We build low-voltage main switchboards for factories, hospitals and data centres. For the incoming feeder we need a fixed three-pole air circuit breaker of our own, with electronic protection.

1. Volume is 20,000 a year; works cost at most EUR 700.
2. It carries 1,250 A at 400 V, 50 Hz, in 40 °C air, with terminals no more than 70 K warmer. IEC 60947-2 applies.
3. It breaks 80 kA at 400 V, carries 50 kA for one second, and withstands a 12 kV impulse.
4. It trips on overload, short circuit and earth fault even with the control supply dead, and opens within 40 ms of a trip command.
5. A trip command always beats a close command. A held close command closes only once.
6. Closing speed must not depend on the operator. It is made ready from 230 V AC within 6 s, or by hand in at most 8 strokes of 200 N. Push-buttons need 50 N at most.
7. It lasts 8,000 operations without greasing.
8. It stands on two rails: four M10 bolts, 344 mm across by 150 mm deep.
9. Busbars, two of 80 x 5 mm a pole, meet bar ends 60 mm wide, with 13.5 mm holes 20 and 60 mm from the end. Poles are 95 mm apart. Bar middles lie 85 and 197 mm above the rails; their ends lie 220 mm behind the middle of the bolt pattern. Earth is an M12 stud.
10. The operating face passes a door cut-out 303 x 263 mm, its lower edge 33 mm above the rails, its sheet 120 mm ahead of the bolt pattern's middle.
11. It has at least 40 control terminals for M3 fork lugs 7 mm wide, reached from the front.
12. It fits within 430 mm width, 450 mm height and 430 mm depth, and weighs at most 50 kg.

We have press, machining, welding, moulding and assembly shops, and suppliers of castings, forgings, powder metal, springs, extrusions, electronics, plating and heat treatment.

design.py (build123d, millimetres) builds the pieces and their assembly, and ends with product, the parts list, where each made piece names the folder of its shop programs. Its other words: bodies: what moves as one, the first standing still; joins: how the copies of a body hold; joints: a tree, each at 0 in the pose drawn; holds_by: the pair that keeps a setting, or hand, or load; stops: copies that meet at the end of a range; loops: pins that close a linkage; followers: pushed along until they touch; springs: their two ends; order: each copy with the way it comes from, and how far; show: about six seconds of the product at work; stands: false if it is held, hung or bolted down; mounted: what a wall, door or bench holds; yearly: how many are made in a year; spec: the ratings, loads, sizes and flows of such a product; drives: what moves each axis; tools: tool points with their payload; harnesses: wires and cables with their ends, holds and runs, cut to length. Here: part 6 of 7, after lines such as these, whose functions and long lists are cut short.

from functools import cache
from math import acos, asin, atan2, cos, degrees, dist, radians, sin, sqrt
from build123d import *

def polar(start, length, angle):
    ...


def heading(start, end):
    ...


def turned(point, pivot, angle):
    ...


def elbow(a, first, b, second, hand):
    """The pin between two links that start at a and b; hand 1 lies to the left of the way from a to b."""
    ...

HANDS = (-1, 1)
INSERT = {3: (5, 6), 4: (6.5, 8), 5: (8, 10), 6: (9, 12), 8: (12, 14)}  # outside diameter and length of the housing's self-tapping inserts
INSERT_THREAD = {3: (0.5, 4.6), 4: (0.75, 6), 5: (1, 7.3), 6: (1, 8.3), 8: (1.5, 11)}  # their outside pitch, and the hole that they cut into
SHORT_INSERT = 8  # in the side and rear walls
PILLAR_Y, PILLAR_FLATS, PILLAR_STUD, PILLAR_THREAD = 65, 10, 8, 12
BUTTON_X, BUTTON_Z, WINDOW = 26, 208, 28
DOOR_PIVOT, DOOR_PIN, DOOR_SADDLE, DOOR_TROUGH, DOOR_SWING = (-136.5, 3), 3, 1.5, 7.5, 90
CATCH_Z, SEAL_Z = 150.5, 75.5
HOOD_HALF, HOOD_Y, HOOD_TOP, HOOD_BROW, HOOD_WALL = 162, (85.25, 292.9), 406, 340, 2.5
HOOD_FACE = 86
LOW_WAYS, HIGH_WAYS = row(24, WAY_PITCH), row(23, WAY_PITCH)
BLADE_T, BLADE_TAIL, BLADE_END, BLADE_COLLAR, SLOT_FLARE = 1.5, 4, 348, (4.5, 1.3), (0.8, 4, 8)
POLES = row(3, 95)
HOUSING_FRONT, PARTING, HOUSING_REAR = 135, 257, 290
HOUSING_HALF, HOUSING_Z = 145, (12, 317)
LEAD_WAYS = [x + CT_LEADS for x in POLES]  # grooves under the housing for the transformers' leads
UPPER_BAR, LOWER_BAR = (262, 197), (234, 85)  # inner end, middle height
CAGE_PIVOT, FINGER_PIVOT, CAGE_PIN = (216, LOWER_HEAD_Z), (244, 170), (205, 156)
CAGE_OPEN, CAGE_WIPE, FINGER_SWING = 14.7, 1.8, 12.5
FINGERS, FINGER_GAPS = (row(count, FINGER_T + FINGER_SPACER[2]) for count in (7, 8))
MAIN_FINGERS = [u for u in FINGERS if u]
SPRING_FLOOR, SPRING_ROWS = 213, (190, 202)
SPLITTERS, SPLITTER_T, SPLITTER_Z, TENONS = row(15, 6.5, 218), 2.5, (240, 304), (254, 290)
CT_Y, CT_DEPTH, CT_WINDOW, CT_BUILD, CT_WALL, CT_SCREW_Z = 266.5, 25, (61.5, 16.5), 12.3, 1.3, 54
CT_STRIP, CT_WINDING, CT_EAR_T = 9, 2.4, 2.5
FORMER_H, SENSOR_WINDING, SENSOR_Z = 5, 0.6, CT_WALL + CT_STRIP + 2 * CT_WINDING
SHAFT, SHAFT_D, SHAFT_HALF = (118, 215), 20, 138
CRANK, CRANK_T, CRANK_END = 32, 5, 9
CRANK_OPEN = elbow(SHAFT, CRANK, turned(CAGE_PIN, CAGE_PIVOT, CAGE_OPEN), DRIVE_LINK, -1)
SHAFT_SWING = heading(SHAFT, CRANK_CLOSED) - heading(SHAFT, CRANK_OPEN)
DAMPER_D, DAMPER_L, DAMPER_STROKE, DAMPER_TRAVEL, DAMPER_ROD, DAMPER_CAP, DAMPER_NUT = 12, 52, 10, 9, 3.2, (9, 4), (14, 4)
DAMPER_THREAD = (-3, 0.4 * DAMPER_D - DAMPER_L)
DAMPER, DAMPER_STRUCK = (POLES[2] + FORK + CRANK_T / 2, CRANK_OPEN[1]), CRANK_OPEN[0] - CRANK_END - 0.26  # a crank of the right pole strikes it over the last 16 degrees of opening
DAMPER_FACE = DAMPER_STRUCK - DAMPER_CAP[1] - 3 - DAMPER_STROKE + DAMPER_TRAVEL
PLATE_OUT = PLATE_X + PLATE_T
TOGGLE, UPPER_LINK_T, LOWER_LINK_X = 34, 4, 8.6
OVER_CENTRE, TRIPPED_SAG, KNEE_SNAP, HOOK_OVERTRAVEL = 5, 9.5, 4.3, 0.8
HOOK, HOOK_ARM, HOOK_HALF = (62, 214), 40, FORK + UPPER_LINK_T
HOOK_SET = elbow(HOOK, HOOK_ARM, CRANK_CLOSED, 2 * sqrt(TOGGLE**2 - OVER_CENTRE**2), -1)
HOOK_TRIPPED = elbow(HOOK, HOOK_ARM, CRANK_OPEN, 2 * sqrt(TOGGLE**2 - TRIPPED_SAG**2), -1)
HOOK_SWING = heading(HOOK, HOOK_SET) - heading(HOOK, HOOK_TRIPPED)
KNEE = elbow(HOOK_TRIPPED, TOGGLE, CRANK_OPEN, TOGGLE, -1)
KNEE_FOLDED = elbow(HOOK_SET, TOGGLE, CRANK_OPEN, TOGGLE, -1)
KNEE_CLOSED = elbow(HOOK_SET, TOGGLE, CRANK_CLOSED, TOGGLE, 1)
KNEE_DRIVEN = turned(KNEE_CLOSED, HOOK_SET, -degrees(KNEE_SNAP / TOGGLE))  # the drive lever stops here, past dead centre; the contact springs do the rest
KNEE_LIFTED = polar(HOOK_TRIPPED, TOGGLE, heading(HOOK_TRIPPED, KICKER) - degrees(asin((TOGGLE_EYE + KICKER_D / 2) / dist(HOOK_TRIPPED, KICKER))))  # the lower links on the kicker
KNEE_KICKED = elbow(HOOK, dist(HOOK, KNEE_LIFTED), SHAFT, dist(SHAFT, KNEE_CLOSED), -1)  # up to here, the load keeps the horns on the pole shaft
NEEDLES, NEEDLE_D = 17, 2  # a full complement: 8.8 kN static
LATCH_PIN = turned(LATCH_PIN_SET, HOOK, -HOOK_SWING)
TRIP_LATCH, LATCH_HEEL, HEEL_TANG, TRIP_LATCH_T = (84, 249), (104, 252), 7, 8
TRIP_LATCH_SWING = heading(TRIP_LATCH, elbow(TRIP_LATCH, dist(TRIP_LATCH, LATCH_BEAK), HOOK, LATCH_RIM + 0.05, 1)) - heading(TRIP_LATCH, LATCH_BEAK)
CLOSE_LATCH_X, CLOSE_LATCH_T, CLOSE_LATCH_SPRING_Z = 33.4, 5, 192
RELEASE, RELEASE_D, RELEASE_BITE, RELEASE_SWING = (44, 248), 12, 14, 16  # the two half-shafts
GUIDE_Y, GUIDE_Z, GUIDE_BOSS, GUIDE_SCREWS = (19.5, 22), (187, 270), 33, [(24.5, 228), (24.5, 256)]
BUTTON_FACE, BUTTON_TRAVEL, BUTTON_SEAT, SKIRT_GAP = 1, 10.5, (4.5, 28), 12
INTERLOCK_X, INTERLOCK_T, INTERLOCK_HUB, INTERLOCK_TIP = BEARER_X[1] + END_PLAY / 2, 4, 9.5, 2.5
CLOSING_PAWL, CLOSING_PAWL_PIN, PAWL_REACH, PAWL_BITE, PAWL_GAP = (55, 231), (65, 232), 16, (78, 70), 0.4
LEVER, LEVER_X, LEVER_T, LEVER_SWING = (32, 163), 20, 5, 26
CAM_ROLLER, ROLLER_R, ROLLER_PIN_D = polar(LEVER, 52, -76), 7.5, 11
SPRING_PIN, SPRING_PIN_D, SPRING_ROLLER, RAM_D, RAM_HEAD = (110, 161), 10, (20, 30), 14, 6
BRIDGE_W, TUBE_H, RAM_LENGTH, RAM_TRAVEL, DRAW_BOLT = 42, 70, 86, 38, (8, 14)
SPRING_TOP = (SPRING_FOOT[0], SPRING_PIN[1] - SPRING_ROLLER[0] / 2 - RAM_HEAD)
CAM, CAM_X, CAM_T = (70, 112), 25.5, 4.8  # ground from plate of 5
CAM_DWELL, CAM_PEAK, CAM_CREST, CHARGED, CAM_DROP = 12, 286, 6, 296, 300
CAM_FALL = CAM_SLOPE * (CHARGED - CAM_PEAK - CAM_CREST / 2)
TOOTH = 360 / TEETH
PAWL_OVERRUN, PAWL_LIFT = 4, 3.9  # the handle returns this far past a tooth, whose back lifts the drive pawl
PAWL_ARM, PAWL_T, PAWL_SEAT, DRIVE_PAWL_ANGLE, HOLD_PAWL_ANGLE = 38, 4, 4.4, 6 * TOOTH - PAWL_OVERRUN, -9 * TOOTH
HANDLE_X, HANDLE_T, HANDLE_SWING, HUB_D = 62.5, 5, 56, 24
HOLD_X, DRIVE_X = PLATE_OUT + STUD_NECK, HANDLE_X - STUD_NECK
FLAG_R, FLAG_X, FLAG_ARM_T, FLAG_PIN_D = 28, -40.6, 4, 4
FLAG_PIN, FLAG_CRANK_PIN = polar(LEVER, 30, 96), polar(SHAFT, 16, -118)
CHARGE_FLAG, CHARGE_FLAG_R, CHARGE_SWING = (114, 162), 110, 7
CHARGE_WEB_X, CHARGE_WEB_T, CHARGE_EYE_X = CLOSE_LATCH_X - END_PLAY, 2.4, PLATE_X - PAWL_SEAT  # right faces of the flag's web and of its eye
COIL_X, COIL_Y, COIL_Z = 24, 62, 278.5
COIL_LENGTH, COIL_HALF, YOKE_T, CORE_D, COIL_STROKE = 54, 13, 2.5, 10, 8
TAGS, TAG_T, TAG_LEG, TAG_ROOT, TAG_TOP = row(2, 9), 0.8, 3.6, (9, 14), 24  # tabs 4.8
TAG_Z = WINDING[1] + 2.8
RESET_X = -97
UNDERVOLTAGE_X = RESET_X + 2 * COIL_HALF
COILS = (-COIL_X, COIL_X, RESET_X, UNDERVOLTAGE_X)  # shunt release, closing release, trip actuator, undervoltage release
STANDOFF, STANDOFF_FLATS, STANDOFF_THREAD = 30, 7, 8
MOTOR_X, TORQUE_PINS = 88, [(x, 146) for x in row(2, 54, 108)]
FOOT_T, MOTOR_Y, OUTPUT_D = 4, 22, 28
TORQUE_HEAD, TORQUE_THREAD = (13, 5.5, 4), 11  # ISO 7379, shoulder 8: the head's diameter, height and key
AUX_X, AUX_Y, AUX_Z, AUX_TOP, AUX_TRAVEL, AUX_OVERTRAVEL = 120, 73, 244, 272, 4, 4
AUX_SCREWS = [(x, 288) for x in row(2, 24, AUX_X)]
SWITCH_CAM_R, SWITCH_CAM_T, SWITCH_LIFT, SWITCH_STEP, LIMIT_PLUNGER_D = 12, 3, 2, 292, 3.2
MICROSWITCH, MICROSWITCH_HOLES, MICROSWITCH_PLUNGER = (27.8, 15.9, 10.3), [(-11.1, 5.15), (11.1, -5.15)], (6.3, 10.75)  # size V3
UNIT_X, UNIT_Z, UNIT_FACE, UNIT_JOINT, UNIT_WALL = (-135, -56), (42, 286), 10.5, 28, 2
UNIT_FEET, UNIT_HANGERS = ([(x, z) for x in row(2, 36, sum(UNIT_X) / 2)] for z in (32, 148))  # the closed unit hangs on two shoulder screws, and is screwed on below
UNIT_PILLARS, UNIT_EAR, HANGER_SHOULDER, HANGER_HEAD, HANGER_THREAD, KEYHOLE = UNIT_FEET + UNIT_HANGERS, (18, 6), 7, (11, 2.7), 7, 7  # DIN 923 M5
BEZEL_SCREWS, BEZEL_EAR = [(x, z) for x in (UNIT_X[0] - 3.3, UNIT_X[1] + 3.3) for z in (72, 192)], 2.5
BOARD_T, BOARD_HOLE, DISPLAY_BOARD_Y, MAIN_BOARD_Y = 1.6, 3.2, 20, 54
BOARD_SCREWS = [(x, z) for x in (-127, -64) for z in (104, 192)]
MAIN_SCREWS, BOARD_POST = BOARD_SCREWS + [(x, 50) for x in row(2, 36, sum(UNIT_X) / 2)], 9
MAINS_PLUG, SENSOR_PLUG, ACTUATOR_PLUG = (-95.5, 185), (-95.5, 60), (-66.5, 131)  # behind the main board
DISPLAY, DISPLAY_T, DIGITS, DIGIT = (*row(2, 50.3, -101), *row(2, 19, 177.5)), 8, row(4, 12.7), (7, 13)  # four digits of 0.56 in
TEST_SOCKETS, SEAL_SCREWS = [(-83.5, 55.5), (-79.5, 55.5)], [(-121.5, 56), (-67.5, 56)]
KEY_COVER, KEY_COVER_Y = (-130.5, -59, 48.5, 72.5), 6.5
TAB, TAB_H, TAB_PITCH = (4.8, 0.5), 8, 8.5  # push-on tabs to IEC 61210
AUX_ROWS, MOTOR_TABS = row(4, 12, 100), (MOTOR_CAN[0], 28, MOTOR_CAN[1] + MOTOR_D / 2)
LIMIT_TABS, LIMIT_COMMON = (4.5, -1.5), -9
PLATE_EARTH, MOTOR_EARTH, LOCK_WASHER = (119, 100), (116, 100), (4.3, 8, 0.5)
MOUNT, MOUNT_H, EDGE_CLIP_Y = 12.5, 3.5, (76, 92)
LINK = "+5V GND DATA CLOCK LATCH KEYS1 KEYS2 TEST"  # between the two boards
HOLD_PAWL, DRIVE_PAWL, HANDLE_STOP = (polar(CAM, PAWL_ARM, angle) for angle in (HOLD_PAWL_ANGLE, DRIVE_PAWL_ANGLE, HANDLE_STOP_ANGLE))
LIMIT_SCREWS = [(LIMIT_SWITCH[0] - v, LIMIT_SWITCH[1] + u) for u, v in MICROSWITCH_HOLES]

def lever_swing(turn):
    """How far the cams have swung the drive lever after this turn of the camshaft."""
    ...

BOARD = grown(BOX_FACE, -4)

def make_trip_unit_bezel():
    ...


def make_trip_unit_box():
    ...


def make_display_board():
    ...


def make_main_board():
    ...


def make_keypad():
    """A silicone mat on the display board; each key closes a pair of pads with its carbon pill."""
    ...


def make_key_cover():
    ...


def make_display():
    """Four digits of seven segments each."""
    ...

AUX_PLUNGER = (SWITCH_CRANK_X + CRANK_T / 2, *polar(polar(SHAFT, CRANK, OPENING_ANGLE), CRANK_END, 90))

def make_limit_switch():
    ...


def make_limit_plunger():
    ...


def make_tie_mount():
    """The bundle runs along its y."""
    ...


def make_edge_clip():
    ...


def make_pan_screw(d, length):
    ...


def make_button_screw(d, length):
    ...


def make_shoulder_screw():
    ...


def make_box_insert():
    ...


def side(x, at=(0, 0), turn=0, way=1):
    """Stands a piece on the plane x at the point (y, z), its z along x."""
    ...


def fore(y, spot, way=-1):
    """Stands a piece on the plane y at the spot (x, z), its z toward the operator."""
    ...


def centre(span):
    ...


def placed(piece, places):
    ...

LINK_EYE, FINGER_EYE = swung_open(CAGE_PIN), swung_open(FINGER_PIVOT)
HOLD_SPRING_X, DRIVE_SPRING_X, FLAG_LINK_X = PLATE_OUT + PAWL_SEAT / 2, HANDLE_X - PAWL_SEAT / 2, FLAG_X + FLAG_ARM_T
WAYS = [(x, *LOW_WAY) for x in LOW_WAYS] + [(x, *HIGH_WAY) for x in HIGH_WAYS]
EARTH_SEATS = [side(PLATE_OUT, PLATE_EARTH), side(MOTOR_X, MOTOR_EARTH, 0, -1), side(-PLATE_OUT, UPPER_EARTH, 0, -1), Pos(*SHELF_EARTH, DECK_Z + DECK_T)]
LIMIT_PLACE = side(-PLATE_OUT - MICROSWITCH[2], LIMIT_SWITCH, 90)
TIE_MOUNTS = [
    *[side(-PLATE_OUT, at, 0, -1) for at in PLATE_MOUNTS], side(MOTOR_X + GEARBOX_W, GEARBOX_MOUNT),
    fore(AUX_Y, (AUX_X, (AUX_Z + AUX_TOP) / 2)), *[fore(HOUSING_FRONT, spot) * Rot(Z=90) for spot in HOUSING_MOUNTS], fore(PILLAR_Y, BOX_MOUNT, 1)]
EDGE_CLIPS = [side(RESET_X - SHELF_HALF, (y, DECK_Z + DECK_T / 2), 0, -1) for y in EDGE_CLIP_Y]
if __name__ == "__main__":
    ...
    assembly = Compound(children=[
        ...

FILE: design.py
        *placed(make_pan_screw(5, 12), [fore(HOUSING_FRONT - FOOT_T, spot) for spot in AUX_SCREWS]),  # Switch screw
        LIMIT_PLACE * make_limit_switch(),  # Limit switch-1
        LIMIT_PLACE * Pos(Y=-SWITCH_LIFT) * make_limit_plunger(),  # Limit plunger-1
        *placed(make_pan_screw(3, 16), [side(-PLATE_OUT - MICROSWITCH[2], at, 0, -1) for at in LIMIT_SCREWS]),  # Limit screw
        make_trip_unit_box(),  # Trip unit box-1
        *placed(make_button_screw(5, 10), [fore(PILLAR_Y - UNIT_WALL, spot) for spot in UNIT_FEET]),  # Box screw
        *placed(make_shoulder_screw(), [fore(PILLAR_Y, spot) for spot in UNIT_HANGERS]),  # Hanger screw
        *placed(make_pan_screw(2.9, 9.5), [fore(UNIT_JOINT + BEZEL_EAR, spot, 1) for spot in BEZEL_SCREWS]),  # Bezel screw
        make_trip_unit_bezel(),  # Trip unit bezel-1
        fore(MAIN_BOARD_Y + BOARD_T, BOARD[::2]) * make_main_board(),  # Main board-1
        fore(DISPLAY_BOARD_Y + BOARD_T, BOARD[::2]) * make_display_board(),  # Display board-1
        *placed(make_pan_screw(2.9, 8), [fore(MAIN_BOARD_Y, spot) for spot in MAIN_SCREWS] + [fore(DISPLAY_BOARD_Y + BOARD_T, spot, 1) for spot in BOARD_SCREWS]),  # Board screw
        fore(DISPLAY_BOARD_Y, centre(DISPLAY)) * make_display(),  # Display-1
        make_keypad(),  # Keypad-1
        make_key_cover(),  # Key cover-1
        *placed(make_box_insert(), [fore(DISPLAY_BOARD_Y + BOARD_T, spot) for spot in SEAL_SCREWS]),  # Box insert
        *placed(make_pan_screw(3, 20), [fore(KEY_COVER_Y, spot) for spot in SEAL_SCREWS]),  # Seal screw
        *placed(make_tie_mount(), TIE_MOUNTS),  # Tie mount
        *placed(make_edge_clip(), EDGE_CLIPS),  # Edge clip
    ])


# The product
LEFT, RIGHT, FRONT, REAR, BELOW, ABOVE = [-1, 0, 0], [1, 0, 0], [0, -1, 0], [0, 1, 0], [0, 0, -1], [0, 0, 1]
PHASES = (1, 2, 3)
POLE_SPRINGS = len(FINGERS) * len(SPRING_ROWS)
MOTOR = "spring charging gear motor 230 V 85 W with brake, 12 rpm, 25 N m, hollow output with ratchet freewheel, shaft-mounted with torque arm"
AUXILIARY = "auxiliary switch block, 4 changeovers and 2 make contacts, 6 A 250 V, plunger, tabs 4.8"
LIMIT = "snap-action microswitch V3, plunger, 16 A 250 V, tabs 4.8"
ABSORBER = "industrial shock absorber M12 x 1, stroke 10, 9 N m"
BRAID = "flexible copper braid 60 mm2, strands of 0.07, ends pressed solid"
YELLOW_ZINC = "#9a965f zinc steel"
WINDINGS = {1: "Release winding-1", 2: "Release winding-2", 3: "Actuator winding-1", 4: "Release winding-3"}  # by coil
COIL_TAGS = {1: ["Coil tag-1", "Coil tag-2"], 2: ["Coil tag-3", "Coil tag-4"], 3: ["Actuator tag-1", "Actuator tag-2"], 4: ["Coil tag-5", "Coil tag-6"]}
WRAPS = {1: "Coil wrap-1", 2: "Coil wrap-2", 4: "Coil wrap-3"}
YOKES = {1: "Release yoke-1", 2: "Release yoke-2", 3: "Coil yoke-1", 4: "Coil yoke-2"}


def copies(name, last, first=1, step=1):
    return [f"{name}-{k}" for k in range(first, last + 1, step)]


def of_pole(name, count, phase):
    return copies(name, count * phase, count * (phase - 1) + 1)


def tips(phase):
    """A pole's contact tips from left to right."""
    main = of_pole("Finger tip", len(MAIN_FINGERS), phase)
    return [main[MAIN_FINGERS.index(u)] if u else f"Arcing tip-{phase}" for u in FINGERS]


def finger_body(u, phase):
    return f"fingers {phase}" if u else f"arcing finger {phase}"


def finger_sets(phase):
    """Each finger of a pole with its tip and its braid's end."""
    return zip(of_pole("Contact finger", len(FINGERS), phase), tips(phase), of_pole("Braid end", len(FINGERS), phase))


def made(material, finish, *names):
    return {name: {"folder": name.lower().replace(" ", "_"), "material": material, "finish": finish} for name in names}


def bought(what, *names, **more):
    return {name: {"bought": what, **more} for name in names}


def thread(d, start, end, male=False):
    return {"male": male, "d": d, "pitch": {3: 0.5, 4: 0.7, 5: 0.8, 6: 1, 8: 1.25, DAMPER_D: 1}[d], "from": [0, 0, start], "to": [0, 0, end]}


def inserts(d, *names, length=None):
    outside, pitch, length = INSERT[d][0], INSERT_THREAD[d][0], length or INSERT[d][1]
    threads = [thread(d, 0, -length), thread(d, 0, -length, True) | {"d": outside, "pitch": -pitch}]
    return bought(f"self-tapping threaded insert M{d} x {length}, outside {outside} x {pitch}", *names, material="steel", finish=YELLOW_ZINC, threads=threads)


def joined(how, names, *hosts):
    return [[name, host, how] for name in names for host in hosts]


def hinge(moves, on, at, x=0, **more):
    return {"name": moves, "type": "hinge", "on": on, "moves": moves, "at": [x, *at], "axis": RIGHT, **more}


def slide(moves, at, axis, travel, **more):
    return {"name": moves, "type": "slide", "on": "frame", "moves": moves, "at": list(at), "axis": axis, "range": [0, travel], **more}


def spring(copy, x, first, start, second, end):
    return {"copy": copy, "from": [first, [x, *start]], "to": [second, [x, *end]]}


def put(names, way=None, travel=30, **more):
    return {"put": [names] if isinstance(names, str) else names, **({"from": way, "travel": travel} if way else {}), **more}


def from_sides(name, last=2, first=1, travel=30):
    """Odd copies come from the left, even ones from the right."""
    return [put(copies(name, last, first, 2), LEFT, travel), put(copies(name, last, first + 1, 2), RIGHT, travel)]


def group(name, *moves):
    return {"group": name, "steps": list(moves)}


def fixed_pole(k):
    return group(
        f"fixed pole {k}", put(f"Upper terminal-{k}"), put(f"Terminal head-{k}", ABOVE), put(f"Arcing contact-{k}", FRONT), put(of_pole("Fixed contact", 2, k), FRONT),
        put(f"Arc runner-{k}", FRONT), put(of_pole("Runner screw", 2, k), FRONT))


def moving_pole(k):
    """Tips and braids are brazed and welded before the cage and its springs come near."""
    square, back = ([0, *polar((0, 0), way, CAGE_OPEN)] for way in (1, -1))
    fingers = [
        group(f"tipped {finger}", put(finger), put(tip, square), put([braid, end], square))
        for (finger, tip, end), braid in zip(finger_sets(k), of_pole("Braid", len(FINGERS), k))]
    cage = group(f"sprung cage {k}", put(f"Contact cage-{k}"), put(of_pole("Contact spring", POLE_SPRINGS, k), square, 40))
    link = group(f"bushed link {k}", put(of_pole("Link bush", 2, k)), put(f"Drive link-{k}", RIGHT))
    return *fingers, cage, link, group(
        f"moving pole {k}", put(f"Lower terminal-{k}"), put(f"Terminal head-{k + 3}", BELOW), put(["@" + finger["group"] for finger in fingers], FRONT),
        put(f"Pivot support-{k}", FRONT), put(of_pole("Support screw", 2, k), FRONT, 45), put("@" + cage["group"], back, 60),
        put(of_pole("Finger spacer", len(FINGER_GAPS), k), square), put([f"Cage shaft-{k}", f"Finger shaft-{k}"], RIGHT, 80),
        put("@" + link["group"], FRONT), put(f"Toggle pin-{k + 2}", RIGHT, 60), put(of_pole("Cage clip", 2, k) + [f"Pivot clip-{k}", f"Finger clip-{k}"], FRONT, 90))


def transformer(k):
    return [
        group(f"toroid {k}", put(f"Transformer core-{k}"), put(f"Transformer winding-{k}", in_place="wound")),
        group(f"sensor {k}", put(f"Sensor former-{k}"), put(f"Sensor winding-{k}", in_place="wound")),
        group(f"transformer {k}", put(f"Transformer case-{k}"), put(f"@toroid {k}", REAR), put(f"@sensor {k}", REAR), put(f"Transformer potting-{k}", in_place="poured"))]


def chute(k):
    return group(
        f"chute {k}", put(f"Chute cheek-{2 * k - 1}"), put(of_pole("Splitter plate", len(SPLITTERS), k) + [f"Chute baffle-{k}", f"Chute filter-{k}"], RIGHT),
        put(f"Chute cheek-{2 * k}", RIGHT))


def coil(k, front, *inside):
    return [
        group(f"spool {k}", put(f"Coil bobbin-{k}"), put(WINDINGS[k], in_place="wound"), put(COIL_TAGS[k], ABOVE), *([put(WRAPS[k], FRONT, 50)] if k in WRAPS else [])),
        group(f"coil {k}", put(YOKES[k]), put(f"@spool {k}", ABOVE), put(front, FRONT), *[put(name, REAR, 90) for name in inside])]


def toggle_pose(knee):
    pin = elbow(HOOK, HOOK_ARM, knee, TOGGLE, -1)
    hook = heading(HOOK, pin) - heading(HOOK, HOOK_TRIPPED)
    return {"hook": hook, "toggle": heading(pin, knee) - heading(HOOK_TRIPPED, KNEE) - hook}


def charging_pose(turn):
    """The poles stay open, and the hook swings back as the knee follows the retreating drive lever."""
    start, end = (turned(knee, LEVER, 0.5 - min(lever_swing(turn), LEVER_SWING)) for knee in (KNEE, KNEE_DRIVEN))
    slope = heading(start, end)
    height = dist(start, CRANK_OPEN) * sin(radians(heading(start, CRANK_OPEN) - slope))
    knee = polar(CRANK_OPEN, TOGGLE, min(slope - 90 - degrees(acos(min(height / TOGGLE, 1))), heading(CRANK_OPEN, KNEE_FOLDED)))
    return {"camshaft": turn, "pole shaft": 0, "hook": max(toggle_pose(knee)["hook"], 0)}


def spot_on(place, *at):
    return list((place * Pos(*at)).position)


def push_on(on, at, out):
    return {"on": on, "by": "spade 4.8", "at": list(at), "out": out, "row": RIGHT, "pitch": TAB_PITCH}


def tie(name, k, bundle):
    """Round a bundle of this diameter on a tie mount or an edge clip."""
    place = {"Tie mount": TIE_MOUNTS, "Edge clip": EDGE_CLIPS}[name][k - 1]
    return {"tie": f"{name}-{k}", "at": spot_on(place, 0, 0, MOUNT_H + bundle / 2), "along": list(Plane(place).y_dir)}


def terminals(first, last):
    """Odd secondary terminals stand in the lower row, even ones in the upper; wires are soldered to their tails."""
    ways = dict(enumerate(sorted(WAYS), 1))
    return {
        f"X{n}": {"on": f"{'Short' if n % 2 else 'Long'} blade-{(n + 1) // 2}", "by": "solder", "at": [ways[n][0], ways[n][1] - BLADE_T / 2, BLADE_END], "out": BELOW}
        for n in range(first, last + 1)}


def coil_tags(first, last):
    columns, names = [x + u for x in COILS for u in TAGS], sum(COIL_TAGS.values(), [])
    return {f"tag{k}": {"on": names[k - 1], "by": "flag 4.8", "at": [columns[k - 1], COIL_Y + TAG_Z, COIL_Z + TAG_TOP - 2], "out": FRONT, "row": ABOVE} for k in range(first, last + 1)}


# The switchboard brings 230 V to the secondary terminals through its 6 A control fuse, and each board on the mains has a fuse of its own.
#   10-26 are spare, for options that are not fitted
#   1-2 trip unit; 3-5 its fault relay, 6-9 its two load relays
#   27-28 undervoltage release through its board: 1.5 A to pull in, 0.1 A to hold
#   29-30 shunt release through a make contact of the auxiliary switch: a pulse of 2 A
#   31-32 closing release through its board, which holds the plunger in for as long as the command stands
#   34-35 motor through the limit switch, which signals "charged" on 33; 36-47 four changeovers, 300 VA
TRIP_UNIT_LOOM = {
    "name": "Trip unit loom", "after": "Box screw-2",
    "ends": {**terminals(1, 9), "unit": {"board": "Main board-1", "ref": "J1", "exit": ABOVE}},
    "holds": {"fan": {"at": [-108, EDGE_CLIP_Y[0], 318], "along": BELOW}, "shelf": tie("Edge clip", 1, 8.4)},
    "runs": [*[[f"X{n}", free, "fan"] for n, free in enumerate((33, 31, 32, 32, 35, 37, 42, 44, 49), 1)], {"via": ["fan", 62, "shelf", 80, "unit"], "cover": "ties"}],
    "wires": [[f"X{n}", f"X{n}.1", f"unit.{n}", f"0.75 mm2 {'yellow' if n < 3 else 'black'}", 0.1 if n < 3 else 1] for n in range(1, 10)],
}
TRUNK = {-50: 7.5, 0: 7, 25: 6.5, 50: 6, 75: 7.5, 100: 10}  # bundle at each tie under the hood's brow
FANS = {  # free length from each terminal to its hold
    "brow0": {27: 33, 28: 28, 29: 39}, "brow25": {33: 35, 35: 43}, "brow50": {30: 27, 31: 35, 32: 21}, "brow75": {34: 33, 36: 24},
    "brow100": {37: 48, 38: 38, 39: 39, 40: 28, 41: 34}, "fan": {42: 49, 43: 51, 44: 43, 45: 46, 46: 38, 47: 43},
}
CONTROL_LOOM = {
    "name": "Control loom", "after": "Hood screw-4",
    "ends": {
        **terminals(27, 47), **coil_tags(1, 4), **coil_tags(7, 8), "driver": {"board": "Undervoltage board-1", "ref": "J1"},
        "closer": {"board": "Closing board-1", "ref": "J1"},
        **{f"aux{k}": push_on("Auxiliary switch-1", (AUX_X, y, AUX_TOP + 2), ABOVE) for k, y in enumerate(AUX_ROWS, 1)},
        "motor": push_on("Motor case-1", spot_on(Pos(MOTOR_TABS), 0, 0, 2), ABOVE),
        **{name: push_on("Limit switch-1", spot_on(LIMIT_PLACE, MICROSWITCH[0] / 2 + 2, v, MICROSWITCH[2] / 2), ABOVE) for name, v in zip(("break", "make"), LIMIT_TABS)},
        "common": push_on("Limit switch-1", spot_on(LIMIT_PLACE, LIMIT_COMMON, -MICROSWITCH[1] / 2 - 2, MICROSWITCH[2] / 2), REAR),
    },
    "holds": {
        **{f"brow{x}": {"tie": "Hood-1", "at": [x, HOOD_FACE + 1, HOOD_BROW - bundle / 2], "along": RIGHT} for x, bundle in TRUNK.items()},
        "fan": {"at": [AUX_X, 92, 316], "along": BELOW},
        "high": tie("Tie mount", 1, 7.5), "low": tie("Tie mount", 2, 7.5), "gearbox": tie("Tie mount", 3, 4.7), "switch": tie("Tie mount", 4, 4.7),
    },
    "runs": [
        *[[f"X{n}", free, hold] for hold, lengths in FANS.items() for n, free in lengths.items()],
        {"via": ["low", 73, "high", 108, [-52, 70, 290], [-62, 72, 320], "brow-50", 50, "brow0", 25, "brow25", 25, "brow50", 25, "brow75", 25, "brow100", 32, "fan"], "cover": "ties"},
        ["tag1", 60, "brow0"], ["tag2", 55, "brow0"], ["tag3", 52, "brow25"], ["tag4", 60, "brow50"], ["tag7", 70, "brow-50"], ["tag8", 60, "brow-50"],
        *[["fan", free, f"aux{k}"] for k, free in enumerate((33, 31, 35, 43), 1)],
        {"via": ["fan", 68, "switch", 130, "gearbox", 75, "motor"], "cover": "ties"},
        ["brow50", 70, "closer"], ["low", 85, "driver"], ["low", 44, "break"], ["low", 46, "make"], ["low", 105, [-50, 120, 125], "common"],
    ],
    "wires": [
        *[[net, start, end, "0.75 mm2 red", amps] for net, start, end, amps in (
            ("X29", "X29.1", "tag1.1", 2), ("SHUNT", "tag2.1", "aux1.4", 2), ("X30", "aux2.4", "X30.1", 2),
            ("X31", "X31.1", "closer.4", 0.1), ("X32", "X32.1", "closer.3", 0.1), ("YC+", "closer.2", "tag3.1", 0.1), ("YC-", "closer.1", "tag4.1", 0.1),
            ("X27", "X27.1", "driver.4", 0.1), ("X28", "X28.1", "driver.3", 0.1), ("YU+", "driver.2", "tag7.1", 0.1), ("YU-", "driver.1", "tag8.1", 0.1))],
        *[[net, start, end, "0.75 mm2 black", 0.4] for net, start, end in (
            ("X33", "break.1", "X33.1"), ("X34", "motor.2", "X34.1"), ("X35", "X35.1", "common.1"), ("MOTOR", "make.1", "motor.1"))],
        *[[f"X{36 + k}", f"X{36 + k}.1", f"aux{k // 3 + 1}.{k % 3 + 1}", "0.75 mm2 yellow", 1.3] for k in range(12)],
    ],
}
GROOVE_Z = HOUSING_Z[0] + 2
SENSOR_LOOM = {  # at rated current each transformer gives 0.42 A, and each coil 0.24 V
    "name": "Transformer loom", "after": "Box screw-2",
    "ends": {  # the leads are laid into the case's open notch before it is potted, and go into their plug last
        **{f"{name[0]}{k}": {"on": f"{name} winding-{k}", "by": "lead", "at": [x, CT_Y + SENSOR_Z + rise, LOWER_BAR[1] - 19], "out": BELOW}
           for k, x in zip(PHASES, LEAD_WAYS) for name, rise in (("Transformer", -2 * CT_WINDING), ("Sensor", FORMER_H))},
        "unit": {"board": "Main board-1", "ref": "J2", "fitted_in_place": True},
    },
    "holds": {
        **{f"pair{k}": {"at": [x, HOUSING_REAR - 6, 36], "along": BELOW} for k, x in zip(PHASES, LEAD_WAYS)},
        **{f"{half}{k}": {"by": "glue", "on": f"{half} housing-1", "at": [x, y, GROOVE_Z], "along": FRONT} for k, x in zip(PHASES, LEAD_WAYS) for half, y in (("Rear", 266), ("Front", 150))},
        "right": tie("Tie mount", 5, 4.2), "left": tie("Tie mount", 6, 5.5), "fan": {"at": [SENSOR_PLUG[0], 100, 48], "along": FRONT},
    },
    "runs": [
        *[{"via": [f"{name}{k}", 34, f"pair{k}"], "cover": "sleeve"} for k in PHASES for name in "TS"],
        *[{"via": [f"pair{k}", 41, [x, HOUSING_REAR - 6, 18], f"Rear{k}", 116, f"Front{k}", free, [x, HOUSING_FRONT - 3, 18], hold], "cover": "sleeve"}
          for k, x, free, hold in zip(PHASES, LEAD_WAYS, (85, 60, 76), ("fan", "left", "right"))],
        {"via": ["right", 80, "left", 75, "fan", 36, "unit"], "cover": "sleeve"},
    ],
    "wires": [
        [net, f"{end}{k}.{pin}", f"unit.{4 * k + way}", f"AWG{gauge} {colour}", amps] for k, phase in zip(PHASES, ("brown", "black", "grey"))
        for way, (net, end, pin, gauge, colour, amps) in enumerate((
            (f"K{k}", "T", 1, 24, phase, 0.42), (f"L{k}", "T", 2, 24, "white", 0.42), (f"SENSE{k}", "S", 1, 26, "orange", 0), ("MID", "S", 2, 26, "violet", 0)), -3)],
}

ACTUATOR_LEAD = {
    "name": "Actuator lead", "after": "Box screw-2",
    "ends": {**coil_tags(5, 6), "unit": {"board": "Main board-1", "ref": "J3"}},
    "holds": {"shelf": tie("Edge clip", 2, 3.2), "box": tie("Tie mount", 7, 3.2)},
    "runs": [["tag5", 65, [-110, 88, 298], "shelf"], ["tag6", 80, [-105, 84, 304], "shelf"], {"via": ["shelf", 110, [-128, 86, 225], "box", 130, [-110, 90, 118], "unit"], "cover": "twisted"}],
    "wires": [["+12V", "tag5.1", "unit.1", "AWG22 red", 0.5], ["ACTUATOR", "tag6.1", "unit.2", "AWG22 blue", 0.5]],
}
DISPLAY_LEAD = {
    "name": "Display lead", "after": "Board screw-6",
    "ends": {"main": {"board": "Main board-1", "ref": "J4"}, "display": {"board": "Display board-1", "ref": "J1"}},
    "runs": [["main", 80, [-102, 38, 108], "display"]],
    "wires": [[net, f"main.{k}", f"display.{k}", f"AWG26 {'red' if k == 1 else 'grey'}", 0.1] for k, net in enumerate(LINK.split(), 1)],
}

EARTH_LEAD = {
    "name": "Motor earth", "after": "Earth screw-2",
    "ends": {
        name: {"on": on, "by": "ring M4", "at": spot_on(seat), "out": BELOW, "row": way}
        for name, on, seat, way in zip(("plate", "motor"), ("Right plate-1", "Motor case-1"), EARTH_SEATS, (RIGHT, LEFT))},
    "runs": [["plate", 60, "motor"]],
    "wires": [["PE", "plate.1", "motor.1", "1.5 mm2 green-yellow", 0]],
}
SHELF_LEAD = {
    "name": "Shelf earth", "after": "Earth screw-3",
    "ends": {
        "plate": {"on": "Left plate-1", "by": "ring M4", "at": spot_on(EARTH_SEATS[2]), "out": [0, 0.8, -0.6], "row": LEFT},
        "shelf": {"on": "Actuator shelf-1", "by": "ring M4", "at": spot_on(EARTH_SEATS[3]), "out": RIGHT, "row": ABOVE, "after": "Earth screw-4"}},
    "runs": [["plate", 50, "shelf"]],
    "wires": [["PE", "plate.1", "shelf.1", "1.5 mm2 green-yellow", 0]],
}

STROKE = 4 * TOOTH
UNLATCHED = {"open button": BUTTON_TRAVEL, "camshaft": CHARGED, "pole shaft": 0}
CRANK_LIFTED = elbow(SHAFT, CRANK, KNEE_LIFTED, TOGGLE, 1)  # here the toggle can run from stop to stop
TOGGLE_RANGE = [toggle_pose(knee)["toggle"] for knee in (elbow(turned(HOOK_SET, HOOK, HOOK_OVERTRAVEL), TOGGLE, CRANK_LIFTED, TOGGLE, -1), KNEE_LIFTED)]
KNEE_RISING = {turn: turned(KNEE_FOLDED, HOOK_SET, rise) for turn, rise in ((0, 1), (10, 32))} | {13: KNEE_CLOSED}  # so many degrees past the cams' drop
KNEE_ESCAPING = [  # round the pole shaft until the kicker strikes, then round the hook shaft
    *[turned(KNEE_CLOSED, SHAFT, (heading(SHAFT, KNEE_KICKED) - heading(SHAFT, KNEE_CLOSED)) * k / 6) for k in range(1, 7)], turned(KNEE_KICKED, HOOK, -15), KNEE]

product = {
    "name": "Air circuit breaker",
    "yearly": 20000,
    "pieces": {
        **made("BMC", "#1d1d20 plastic", "Front housing", "Rear housing", "Chute lid"),
        **made("SMC", "#cfc8b0 plastic", "Contact cage", "Drive link"),
        **made("BMC", "#9a3324 plastic", "Chute cheek"),
        **made("vulcanised fibre", "#9a3324 plastic", "Chute baffle"),
        **made("PC-ABS V0", "#3a5568 plastic", "Front cover"),
        **made("PC V0", "#d6d6e0 plastic", "Hood", "Terminal strip", "Terminal shroud"),
        **made("PC-ABS V0", "#24252d plastic", "Trip unit bezel", "Trip unit box"),
        **made("silicone", "black rubber", "Keypad"),
        **made("TPU", "#c8862a rubber", "Lever buffer"),
        **made("PC", "clear", "Door", "Key cover"),
        **made("PA6-GF30 V0", "#2b282c plastic", "Handle grip", "Button guide", "Transformer case"),
        **made("PPS-GF40", "#3b3128 plastic", "Coil bobbin", "Sensor former"),
        **made("PC-ABS V0", "#d3222a plastic", "Contact flag", "Reset button", "Actuator striker"),
        **made("acetal (POM)", "white plastic", "Switch cam", "Charge flag"),
        "Open button": {"folder": "button", "material": "PC-ABS V0", "finish": "#d3222a plastic"},
        "Close button": {"folder": "button", "material": "PC-ABS V0", "finish": "#1c1d24 plastic"},
        **made("polyester film", "#4459b4 plastic", "Rating label"),
        **made("polyester film", "#f0e050 plastic", "Warning label", "Coil wrap"),
        **made("steel DC01", "#cfcfdb paint", "Left bracket", "Right bracket"),
        **made("steel DC01", "blackened steel", "Side plate", "Handle guard"),
        **made("steel DC01", "zinc steel", "Earth strap", "Deck", "Actuator shelf", "Coil yoke", "Release yoke", "Trip paddle", "Flag link"),
        **made("steel DC01", "nickel", "Splitter plate", "Arc runner", "Chute filter"),
        **made("mild steel S235", "zinc steel", "Left plate", "Right plate", "Spring bridge", "Pole shaft", "Pole crank", "Spring crank", "Flag crank", "Interlock crank", "Latch spacer", "Flag spacer",
            "Hook spacer", "Interlock spacer"),
        **made("structural steel S355", "blackened steel", "Handle arm", "Damper stirrup"),
        **made("stainless steel 304", "stainless steel", "Pivot support", "Cage shaft"),
        **made("free-cutting steel 11SMnPb30", "zinc steel", "Stay", "Spring stud", "Flag stud", "Pawl pin", "Spring tube", "Handle stop"),
        **made("cold-heading steel C10C", "zinc steel", "Bracket spacer", "Pillar"),
        **made("cold-heading steel C10C", "nickel", "Coil core", "Coil stop", "Release plunger", "Actuator plunger", "Actuator pole", "Undervoltage core", "Undervoltage plunger"),
        **made("brass C260", "brass", "Plunger bush"),
        **made("case-hardening steel 16MnCr5", "blackened steel", "Charging cam", "Holding ratchet", "Drive ratchet", "Pawl", "Interlock lever", "Drive lever",
            "Trip hook", "Lower link", "Upper link", "Trip latch", "Closing latch", "Closing pawl"),
        **made("alloy steel 42CrMo4", "steel", "Camshaft", "Lever shaft", "Hook shaft", "Latch shaft", "Trip half shaft", "Closing half shaft"),
        **made("alloy steel 42CrMo4", "steel", "Link pin", "Toggle pin", "Knee pin", "Kicker pin", "Roller pin", "Spring pin", "Spring ram", "Pawl stud", "Finger shaft"),
        **made("bearing steel 100Cr6", "steel", "Cam roller", "Knee roller", "Spring roller", "Latch roller", "Latch pin"),
        **made("sintered steel", "blackened steel", "Stop arm", "Closing rocker", "Closing dog"),
        **made("sintered steel", "steel", "Link bush"),
        **made("sintered bronze", "bronze", "Bearing half", "Cam bush", "Handle hub", "Shaft bearer"),
        **made("copper ETP", "silver", "Upper terminal", "Lower terminal", "Terminal head"),
        **made("copper ETP", "copper", "Contact finger"),
        **made("phosphor bronze", "bronze", "Finger spacer"),
        **made("silver contact AgNi", "silver", "Finger tip"),
        **made("silver contact AgSnO2", "silver", "Fixed contact"),
        **made("tungsten-copper contact", "#a08878 steel", "Arcing tip", "Arcing contact"),
        **made("brass C260", "nickel", "Short blade", "Long blade"),
        **made("brass C260", "tin", "Coil tag", "Actuator tag"),
        **made("copper winding", "copper", "Transformer winding", "Sensor winding", "Release winding", "Actuator winding"),
        **made("grain-oriented electrical steel", "steel", "Transformer core"),
        **made("cast epoxy", "black plastic", "Transformer potting"),
        **made("FR4", "green plastic", "Main board", "Display board", "Undervoltage board", "Closing board"),
        **made("spring steel", "steel", "Contact spring", "Opening spring", "Hook spring", "Handle spring", "Pawl spring", "Interlock spring", "Return spring", "Button spring", "Actuator spring",
            "Latch spring", "Heel spring", "Dog spring", "Closing pawl spring", "Undervoltage spring", "Plunger spring", "Reset spring"),
        **made("spring steel", "#9c1f24 paint", "Closing spring"),
        **bought(MOTOR, "Motor case", finish="black paint", material="aluminium", grams=2050,
            threads=[thread(4, 0, 0) | {"from": [MOTOR_X, *MOTOR_EARTH], "to": [MOTOR_X + 8, *MOTOR_EARTH]}]),
        **bought(MOTOR, "Motor output", finish="steel", material="steel", grams=110),
        **bought(AUXILIARY, "Auxiliary switch", finish="black plastic", material="pbt", grams=120),
        **bought(AUXILIARY, "Auxiliary plunger", finish="red plastic", material="pbt", grams=1),
        **bought(ABSORBER, "Damper body", finish="blackened steel", material="steel", grams=31, threads=[thread(DAMPER_D, *DAMPER_THREAD, True)]),
        **bought(ABSORBER, "Damper rod", finish="steel", material="steel", grams=3.5),
        **bought("lock nut M12 x 1, 14 across flats", "Damper nut", finish="blackened steel", material="steel", threads=[thread(DAMPER_D, 0, DAMPER_NUT[1])]),
        **bought(LIMIT, "Limit switch", finish="black plastic", material="pbt", grams=6.1),
        **bought(LIMIT, "Limit plunger", finish="red plastic", material="pbt", grams=0.1),
        **bought("four-digit seven-segment LED display 0.56 in, red, 5 V 0.3 W", "Display", finish="#8e1822 plastic", material="pbt", grams=9),
        **bought(BRAID, "Braid", finish="copper", material="copper", grams=39),
        **bought(BRAID, "Braid end", finish="copper", material="copper", grams=6.5),
        **bought("push-in buffer 15 mm, polyurethane rubber 90 Shore A", "Buffer", finish="black rubber", material="rubber", grams=1.7),
        **bought("self-adhesive cable tie mount 12.5 x 12.5", "Tie mount", finish="white plastic", material="nylon", grams=0.3),
        **bought("edge clip for a cable tie, sheet of 1 to 3 mm", "Edge clip", finish="black plastic", material="nylon", grams=0.6),
        **bought("terminal screw M3 x 6 with captive square washer", "Clamp screw", finish="zinc steel", material="steel", grams=1, threads=[thread(3, -1, -6, True)]),
        **bought("spring lock washer M8, DIN 127 B", "Bracket spring washer", finish=YELLOW_ZINC, material="spring steel"),
        **bought("spring lock washer M12, DIN 127 B", "Earth spring washer", finish="blackened steel", material="spring steel"),
        **bought("disc spring DIN 2093 C 31.5 x 16.3 x 0.8, 1.85 high", "Drag disc", finish="blackened spring steel", material="spring steel", flexible=True),
        **inserts(3, "Front insert M3"),
        **inserts(4, "Lid insert"),
        **inserts(5, "Front insert M5"),
        **inserts(5, "Rear insert", length=SHORT_INSERT),
        **inserts(6, "Front insert M6", "Tie insert"),
        **inserts(6, "Side insert", length=SHORT_INSERT),
        **inserts(8, "Front insert M8", "Bracket insert"),
        **bought("INSERT M3x5", "Box insert"),
        **bought("needle roller DIN 5402-3, 2 x 7.8", "Latch needle", finish="steel", material="steel", grams=0.19),
        **bought("MAGNET 10x3", "Actuator magnet"),
        # machine screws in poles, mechanism and housing are ordered with a locking patch to DIN 267-27, which their names leave out
        **bought("ISO4017 M12x35", "Earth bolt", finish=YELLOW_ZINC),
        **bought("ISO4032 M12", "Earth nut", finish=YELLOW_ZINC),
        **bought("ISO7089 M12", "Earth washer", "Latch washer"),
        **bought("ISO4017 M8x25", "Lower bracket bolt", finish=YELLOW_ZINC),
        **bought("ISO4017 M8x20", "Upper bracket bolt", finish=YELLOW_ZINC),
        **bought("ISO7089 M8", "Bracket washer", finish=YELLOW_ZINC),
        **bought("ISO4032 M8", "Bracket nut"),
        **bought("ISO4032 M5", "Strip nut"),
        **bought("ISO4032 M3", "Shroud nut"),
        **bought("ISO7089 M5", "Strip washer"),
        **bought("ISO7089 M16", "Handle washer"),
        **bought("ISO4762 M8x16", "Flange bolt"),
        **bought("ISO4762 M6x45", "Bearing screw", "Lower tie bolt", "Inner tie bolt"),
        **bought("ISO4762 M6x30", "Upper tie bolt"),
        **bought("ISO4017 M6x25", "Terminal bolt"),
        **bought("ISO7089 M6", "Tie washer", "Terminal washer"),
        **bought("hexagon socket shoulder screw ISO 7379 8 x 12, M6", "Motor screw", finish="blackened steel", material="steel", threads=[thread(6, -2, -TORQUE_THREAD, True)]),
        **bought("torque arm bush 8 x 12 x 8, polyurethane rubber 90 Shore A", "Torque bush", finish="black rubber", material="rubber", grams=0.6),
        **bought("ISO4762 M5x16", "Stirrup screw", "Support screw"),
        **bought("ISO4762 M5x10", "Shelf screw"),
        **bought("ISO4762 M4x6", "Earth screw"),
        **bought("serrated lock washer M4, DIN 6798 A", "Earth lock washer", finish="zinc steel", material="spring steel"),
        **bought("ISO4762 M3x6", "Release screw"),
        **bought("ISO7380 M6x12", "Stay screw", "Stop screw"),
        **bought("ISO7380 M6x10", "Side screw", finish="blackened steel"),
        **bought("ISO10642 M5x12", "Runner screw"),
        **bought("ISO7045 M4x16", "Lid screw"),
        **bought("ISO7045 M5x12", "Cover screw", finish=YELLOW_ZINC),
        **bought("ISO7045 M5x12", "Strip screw", "Switch screw"),
        **bought("ISO7045 M5x10", "Hood screw", "Transformer screw"),
        **bought("ISO7380 M5x10", "Box screw"),
        **bought("slotted pan head screw with shoulder DIN 923 M5 x 2", "Hanger screw", finish="zinc steel", material="steel", threads=[thread(5, -1, -HANGER_THREAD, True)]),
        **bought("ISO7045 M4x8", "Deck screw", "Standoff screw"),
        **bought("brass hexagon spacer M4 x 30 with a stud of 8", "Deck standoff", finish="brass", material="brass", grams=10.8,
            threads=[thread(4, -1, -STANDOFF_THREAD, True), thread(4, STANDOFF, STANDOFF - STANDOFF_THREAD)]),
        **bought("ISO7045 M3x25", "Shroud screw"),
        **bought("ISO7045 M3x20", "Seal screw", finish="brass"),
        **bought("ISO7045 M3x16", "Limit screw"),
        **bought("ISO7045 M3x10", "Paddle screw"),
        **bought("ISO7045 M3x8", "Bearer screw", "Undervoltage screw"),
        **bought("ISO7045 M3x5", "Coil screw"),
        **bought("TAPPING 2.9x13", "Guide screw"),
        **bought("TAPPING 2.9x9.5", "Bezel screw"),
        **bought("TAPPING 2.9x8", "Board screw"),
        **bought("slotted spring pin ISO 8752 3 x 10, heavy duty, 6.32 kN", "Latch peg", finish="oiled spring steel", material="spring steel", flexible=True),
        **bought("centre-grooved pin ISO 8742 4 x 18", "Grip pin", finish="steel", material="steel"),
        **bought("DIN6799 4", "Flag clip"),
        **bought("DIN6799 5", "Pawl clip"),
        **bought("DIN6799 6", "Button clip"),
        **bought("DIN6799 7", "Cage clip", "Pivot clip", "Crank clip", "Roller clip", "Hook clip", "Knee clip"),
        **bought("DIN6799 9", "Spring clip", "Finger clip"),
        **bought("DIN6799 12", "Handle clip", "Switch clip"),
        **bought("shaft circlip DIN 471 20 x 1.2, groove 19 x 1.3", "Cam clip", finish="blackened spring steel", material="spring steel", flexible=True),
    },
    # A spring is listed with the body at one of its ends. Clipped pins, E-clips and knee rollers can turn in their places,
    # and each finger rocks by itself on its own two springs
    "bodies": {
        "frame": ["Rear housing-1"],
        "door": ["Door-1"],
        "handle": ["Handle arm-1", "Handle grip-1", *copies("Grip pin", 2), "Pawl stud-2", "Pawl clip-2", "Spring stud-6", "Pawl pin-2", "Pawl spring-2"],
        "drive pawl": ["Pawl-2", "Pawl pin-4"],
        "holding pawl": ["Pawl-1", "Pawl pin-3"],
        "camshaft": ["Camshaft-1", *copies("Charging cam", 2), "Cam clip-1", "Stop arm-1", "Switch cam-1", "Switch clip-1", "Holding ratchet-1", "Drive ratchet-1",
            "Handle hub-1", "Handle washer-1", *copies("Drag disc", 2), "Handle clip-1", "Motor output-1"],
        "drive lever": ["Lever shaft-1", *copies("Drive lever", 2), "Roller pin-1", *copies("Roller clip", 2), "Spring pin-1", *copies("Spring clip", 2), "Lever buffer-1", "Flag spacer-1"],
        **{f"cam roller {k}": [f"Cam roller-{k}"] for k in (1, 2)},
        "spring roller": ["Spring roller-1"],
        "spring ram": ["Spring ram-1", "Closing spring-1"],
        "hook": ["Hook shaft-1", *copies("Trip hook", 2), "Latch pin-1", "Kicker pin-1", "Hook spacer-1", "Interlock spacer-1"],
        "toggle": [*copies("Lower link", 2), "Toggle pin-1", *copies("Hook clip", 2), "Knee pin-1", *copies("Knee roller", 2), *copies("Knee clip", 2)],
        "upper link": copies("Upper link", 2),
        "pole shaft": ["Pole shaft-1", *copies("Pole crank", 7), *copies("Spring crank", 2), "Flag crank-1", "Interlock crank-1",
                       *copies("Spring stud", 2), *copies("Link pin", 2), "Toggle pin-2", *copies("Crank clip", 6), "Flag stud-2", "Flag clip-2"],
        **{f"drive link {k}": [f"Drive link-{k}", *of_pole("Link bush", 2, k)] for k in PHASES},
        **{f"cage {k}": [f"Contact cage-{k}", f"Cage shaft-{k}", f"Finger shaft-{k}", f"Pivot clip-{k}", f"Finger clip-{k}", f"Toggle pin-{k + 2}", *of_pole("Cage clip", 2, k),
            *of_pole("Contact spring", POLE_SPRINGS, k), *of_pole("Finger spacer", len(FINGER_GAPS), k)] for k in PHASES},
        **{f"fingers {k}": [copy for u, each in zip(FINGERS, finger_sets(k)) for copy in each if u] for k in PHASES},
        **{f"arcing finger {k}": [copy for u, each in zip(FINGERS, finger_sets(k)) for copy in each if not u] for k in PHASES},
        "latch roller": ["Latch roller-1", *copies("Latch needle", NEEDLES)],
        "trip latch": ["Trip latch-1"],
        "closing latch": ["Closing latch-1", "Latch peg-1"],
        "trip shaft": ["Trip half shaft-1", "Trip paddle-1", *copies("Paddle screw", 2)],
        "closing shaft": ["Closing half shaft-1", "Closing dog-1"],
        "closing rocker": ["Closing rocker-1", "Pawl stud-3", "Pawl clip-3", *copies("Pawl pin", 8, 7), "Closing pawl spring-1"],
        "closing pawl": ["Closing pawl-1", "Pawl pin-6"],
        "interlock": ["Interlock lever-1", "Pawl pin-5", "Interlock spring-1"],
        "open button": ["Open button-1", "Button clip-1"],
        "close button": ["Close button-1", "Button clip-2"],
        "shunt plunger": ["Release plunger-1"],
        "closing plunger": ["Release plunger-2"],
        "trip actuator": ["Actuator plunger-1", "Actuator striker-1"],
        "reset button": ["Reset button-1"],
        "undervoltage plunger": ["Undervoltage plunger-1"],
        "contact flag": ["Contact flag-1", "Flag stud-1", "Flag clip-1"],
        "charge flag": ["Charge flag-1", "Pawl pin-9"],
        "flag link": ["Flag link-1"],
        "auxiliary plunger": ["Auxiliary plunger-1"],
        "damper": ["Damper rod-1"],
        "limit plunger": ["Limit plunger-1"],
    },
    "joins": [
        *joined("press", copies("Buffer", 2), "Front housing-1"),
        *joined("press", copies("Torque bush", 2), "Motor case-1"),
        ["Door-1", "Front cover-1", "snap"],
        *joined("glue", ["Rating label-1", "Warning label-1"], "Front cover-1"),
        *joined("press", copies("Short blade", len(LOW_WAYS)) + copies("Long blade", len(HIGH_WAYS)), "Terminal strip-1"),
        *[join for k in PHASES for join in joined("overmould", of_pole("Link bush", 2, k), f"Drive link-{k}")],
        *[join for k in PHASES for finger, tip, end in finger_sets(k) for join in ([tip, finger, "braze"], [end, finger, "weld"])],
        *[join for k in PHASES for join in (
            *joined("braze", [f"Terminal head-{k}", f"Arcing contact-{k}", *of_pole("Fixed contact", 2, k)], f"Upper terminal-{k}"),
            [f"Terminal head-{k + 3}", f"Lower terminal-{k}", "braze"],
            *joined("weld", of_pole("Braid", len(FINGERS), k), f"Lower terminal-{k}"),  # resistance welds
            *joined("press", of_pole("Splitter plate", len(SPLITTERS), k), *of_pole("Chute cheek", 2, k)),
            [f"Transformer winding-{k}", f"Sensor winding-{k}", "glue"],
            *joined("glue", [f"Transformer case-{k}", f"Sensor winding-{k}"], f"Transformer potting-{k}"))],  # the resin is poured round them
        *[join for k, winding in WINDINGS.items() for join in (
            *joined("press", COIL_TAGS[k], f"Coil bobbin-{k}"), *joined("solder", COIL_TAGS[k], winding), [winding, f"Coil bobbin-{k}", "glue"])],  # wound on and varnished
        *[[wrap, f"Coil bobbin-{k}", "glue"] for k, wrap in WRAPS.items()],
        # cores and bushes are knurled, and pressed in wet with retaining compound
        *[join for k, core in enumerate((*copies("Coil core", 2), "Coil stop-1", "Undervoltage core-1"), 1) for join in joined("press", [core, f"Plunger bush-{k}"], YOKES[k])],
        *joined("weld", copies("Pole crank", 7) + copies("Spring crank", 2) + ["Flag crank-1", "Interlock crank-1"], "Pole shaft-1"),  # MAG fillets, on the side away from fork and bearing
        *[[f"Spring stud-{k}", f"Spring crank-{k}", "press"] for k in (1, 2)],
        *joined("press", ["Cam bush-1", "Spring stud-3"], "Left plate-1"),
        *joined("press", ["Cam bush-2", *copies("Spring stud", 5, 4), "Pawl pin-1", "Pawl pin-10", "Pawl stud-1", "Pawl stud-4"], "Right plate-1"),
        *joined("press", ["Pawl stud-2", "Spring stud-6", "Pawl pin-2"], "Handle arm-1"),
        *joined("press", copies("Grip pin", 2), "Handle arm-1"),
        *joined("press", ["Lever shaft-1", "Roller pin-1", "Spring pin-1"], *copies("Drive lever", 2)),
        *joined("press", ["Hook shaft-1", "Latch pin-1", "Kicker pin-1"], *copies("Trip hook", 2)),
        *joined("press", ["Knee pin-1"], *copies("Lower link", 2)),
        *[[f"Pawl pin-{k}", host, "press"] for k, host in enumerate(("Pawl-1", "Pawl-2", "Interlock lever-1", "Closing pawl-1"), 3)],
        *joined("press", ["Pawl stud-3", *copies("Pawl pin", 8, 7)], "Closing rocker-1"),
        ["Cam clip-1", "Camshaft-1", "snap"],
        ["Spring tube-1", "Spring bridge-1", "press"],
        ["Latch peg-1", "Closing latch-1", "press"],
        ["Pawl pin-9", "Charge flag-1", "press"],
        ["Flag stud-1", "Contact flag-1", "press"],
        ["Flag stud-2", "Flag crank-1", "press"],
        *joined("glue", ["Actuator magnet-1"], "Coil stop-1", "Actuator pole-1"),
        ["Actuator striker-1", "Actuator plunger-1", "press"],
        ["Reset button-1", "Trip unit bezel-1", "snap"],
        ["Display-1", "Display board-1", "solder"],
        *joined("press", copies("Box insert", 2), "Trip unit box-1"),
        *[[f"Tie mount-{k}", f"{host}-1", "glue"] for k, host in enumerate(("Left plate", "Left plate", "Motor case", "Auxiliary switch", "Front housing", "Front housing", "Trip unit box"), 1)],
        *joined("clamp", copies("Edge clip", 2), "Actuator shelf-1"),
    ],
    "joints": [
        {"name": "door", "type": "hinge", "on": "frame", "moves": "door", "at": [*DOOR_PIVOT, CATCH_Z], "axis": BELOW, "range": [0, DOOR_SWING], "holds_by": "hand"},
        hinge("handle", "frame", CAM, HANDLE_X, range=[0, HANDLE_SWING]),
        hinge("drive pawl", "handle", DRIVE_PAWL, DRIVE_X, range=[PAWL_LIFT - 18, PAWL_LIFT]),
        hinge("holding pawl", "frame", HOLD_PAWL, HOLD_X, range=[-18, 0]),
        hinge("camshaft", "frame", CAM, after={"close button": BUTTON_TRAVEL}),
        hinge("drive lever", "frame", LEVER, range=[-LEVER_SWING - CAM_FALL - 0.3, 0]),
        *[hinge(f"cam roller {k}", "drive lever", CAM_ROLLER, hand * CAM_X) for k, hand in zip((1, 2), HANDS)],
        hinge("spring roller", "drive lever", SPRING_PIN),
        slide("spring ram", (0, *SPRING_TOP), BELOW, RAM_TRAVEL),
        hinge("hook", "frame", HOOK, range=[0, HOOK_SWING + HOOK_OVERTRAVEL], after=UNLATCHED),  # it overtravels while the latch drops in
        hinge("toggle", "hook", HOOK_TRIPPED, range=TOGGLE_RANGE, after=UNLATCHED | {"pole shaft": heading(SHAFT, CRANK_LIFTED) - heading(SHAFT, CRANK_OPEN)}),
        hinge("upper link", "toggle", KNEE),
        hinge("latch roller", "hook", LATCH_PIN),
        hinge("pole shaft", "frame", SHAFT, range=[0, SHAFT_SWING], after={"camshaft": CHARGED, "hook": HOOK_SWING}),
        *[joint for k, x in zip(PHASES, POLES) for joint in (
            hinge(f"drive link {k}", "pole shaft", CRANK_OPEN, x),
            hinge(f"cage {k}", "frame", CAGE_PIVOT, x),
            *[hinge(f"{name} {k}", f"cage {k}", FINGER_EYE, x, range=[0, FINGER_SWING]) for name in ("fingers", "arcing finger")])],
        hinge("trip latch", "frame", TRIP_LATCH, range=[-TRIP_LATCH_SWING, 1]),
        hinge("closing latch", "frame", LEVER, CLOSE_LATCH_X, range=[0, 7]),
        hinge("trip shaft", "frame", RELEASE, -COIL_X, range=[0, RELEASE_SWING]),
        *[hinge(name, "frame", RELEASE, COIL_X, range=[0, RELEASE_SWING]) for name in ("closing shaft", "closing rocker")],
        hinge("closing pawl", "closing rocker", CLOSING_PAWL, INTERLOCK_X + INTERLOCK_T / 2, range=[-23, 0]),
        hinge("interlock", "frame", HOOK, INTERLOCK_X + INTERLOCK_T / 2, range=[-13, 0]),
        slide("open button", (-BUTTON_X, GUIDE_BOSS, BUTTON_Z), REAR, BUTTON_TRAVEL),
        slide("close button", (BUTTON_X, GUIDE_BOSS, BUTTON_Z), REAR, BUTTON_TRAVEL),
        *[slide(name, (x, COIL_Y, COIL_Z), FRONT, COIL_STROKE) for name, x in zip(("shunt plunger", "closing plunger"), COILS)],
        # no friction holds these two, but flux: the magnet's, and the coil's for as long as it is live
        slide("trip actuator", (RESET_X, COIL_Y, COIL_Z), FRONT, COIL_STROKE, holds_by=["Actuator pole-1", "Actuator plunger-1"]),
        slide("undervoltage plunger", (UNDERVOLTAGE_X, COIL_Y, COIL_Z), FRONT, COIL_STROKE, holds_by=["Undervoltage core-1", "Undervoltage plunger-1"]),
        slide("reset button", (RESET_X, UNIT_FACE, COIL_Z), FRONT, COIL_STROKE),
        hinge("contact flag", "frame", LEVER, FLAG_X),
        hinge("charge flag", "frame", CHARGE_FLAG, CHARGE_EYE_X - PAWL_T / 2, range=[0, CHARGE_SWING]),
        hinge("flag link", "pole shaft", FLAG_CRANK_PIN, FLAG_LINK_X),
        slide("auxiliary plunger", AUX_PLUNGER, BELOW, AUX_TRAVEL),
        slide("damper", (DAMPER[0], DAMPER_FACE, DAMPER[1]), REAR, DAMPER_TRAVEL),
        slide("limit plunger", (-PLATE_OUT - MICROSWITCH[2] / 2, CAM[0] + SWITCH_CAM_R + SWITCH_LIFT, CAM[1]), FRONT, SWITCH_LIFT),
    ],
    "stops": [
        {"joint": "pole shaft", "at": 0, "between": ["Spring crank-1", "Buffer-1"]},
        {"joint": "hook", "at": 0, "between": ["Trip hook-1", "Lever shaft-1"]},
        {"joint": "hook", "at": HOOK_SWING + HOOK_OVERTRAVEL, "between": ["Trip hook-1", "Latch spacer-1"]},
        {"joint": "toggle", "at": TOGGLE_RANGE[0], "between": ["Trip hook-1", "Latch spacer-1"]},
        {"joint": "toggle", "at": TOGGLE_RANGE[1], "between": ["Lower link-1", "Kicker pin-1"]},
        {"joint": "drive lever", "at": 0, "between": ["Lever buffer-1", "Camshaft-1"]},
        *[{"joint": "handle", "at": end, "between": ["Handle arm-1", "Handle stop-1"]} for end in (0, HANDLE_SWING)],
    ],
    "loops": [
        {"between": ["upper link", "pole shaft"], "at": [0, *CRANK_OPEN], "axis": RIGHT},
        *[{"between": [f"drive link {k}", f"cage {k}"], "at": [x, *LINK_EYE], "axis": RIGHT} for k, x in zip(PHASES, POLES)],
        {"between": ["flag link", "contact flag"], "at": [FLAG_LINK_X, *FLAG_PIN], "axis": RIGHT},
    ],
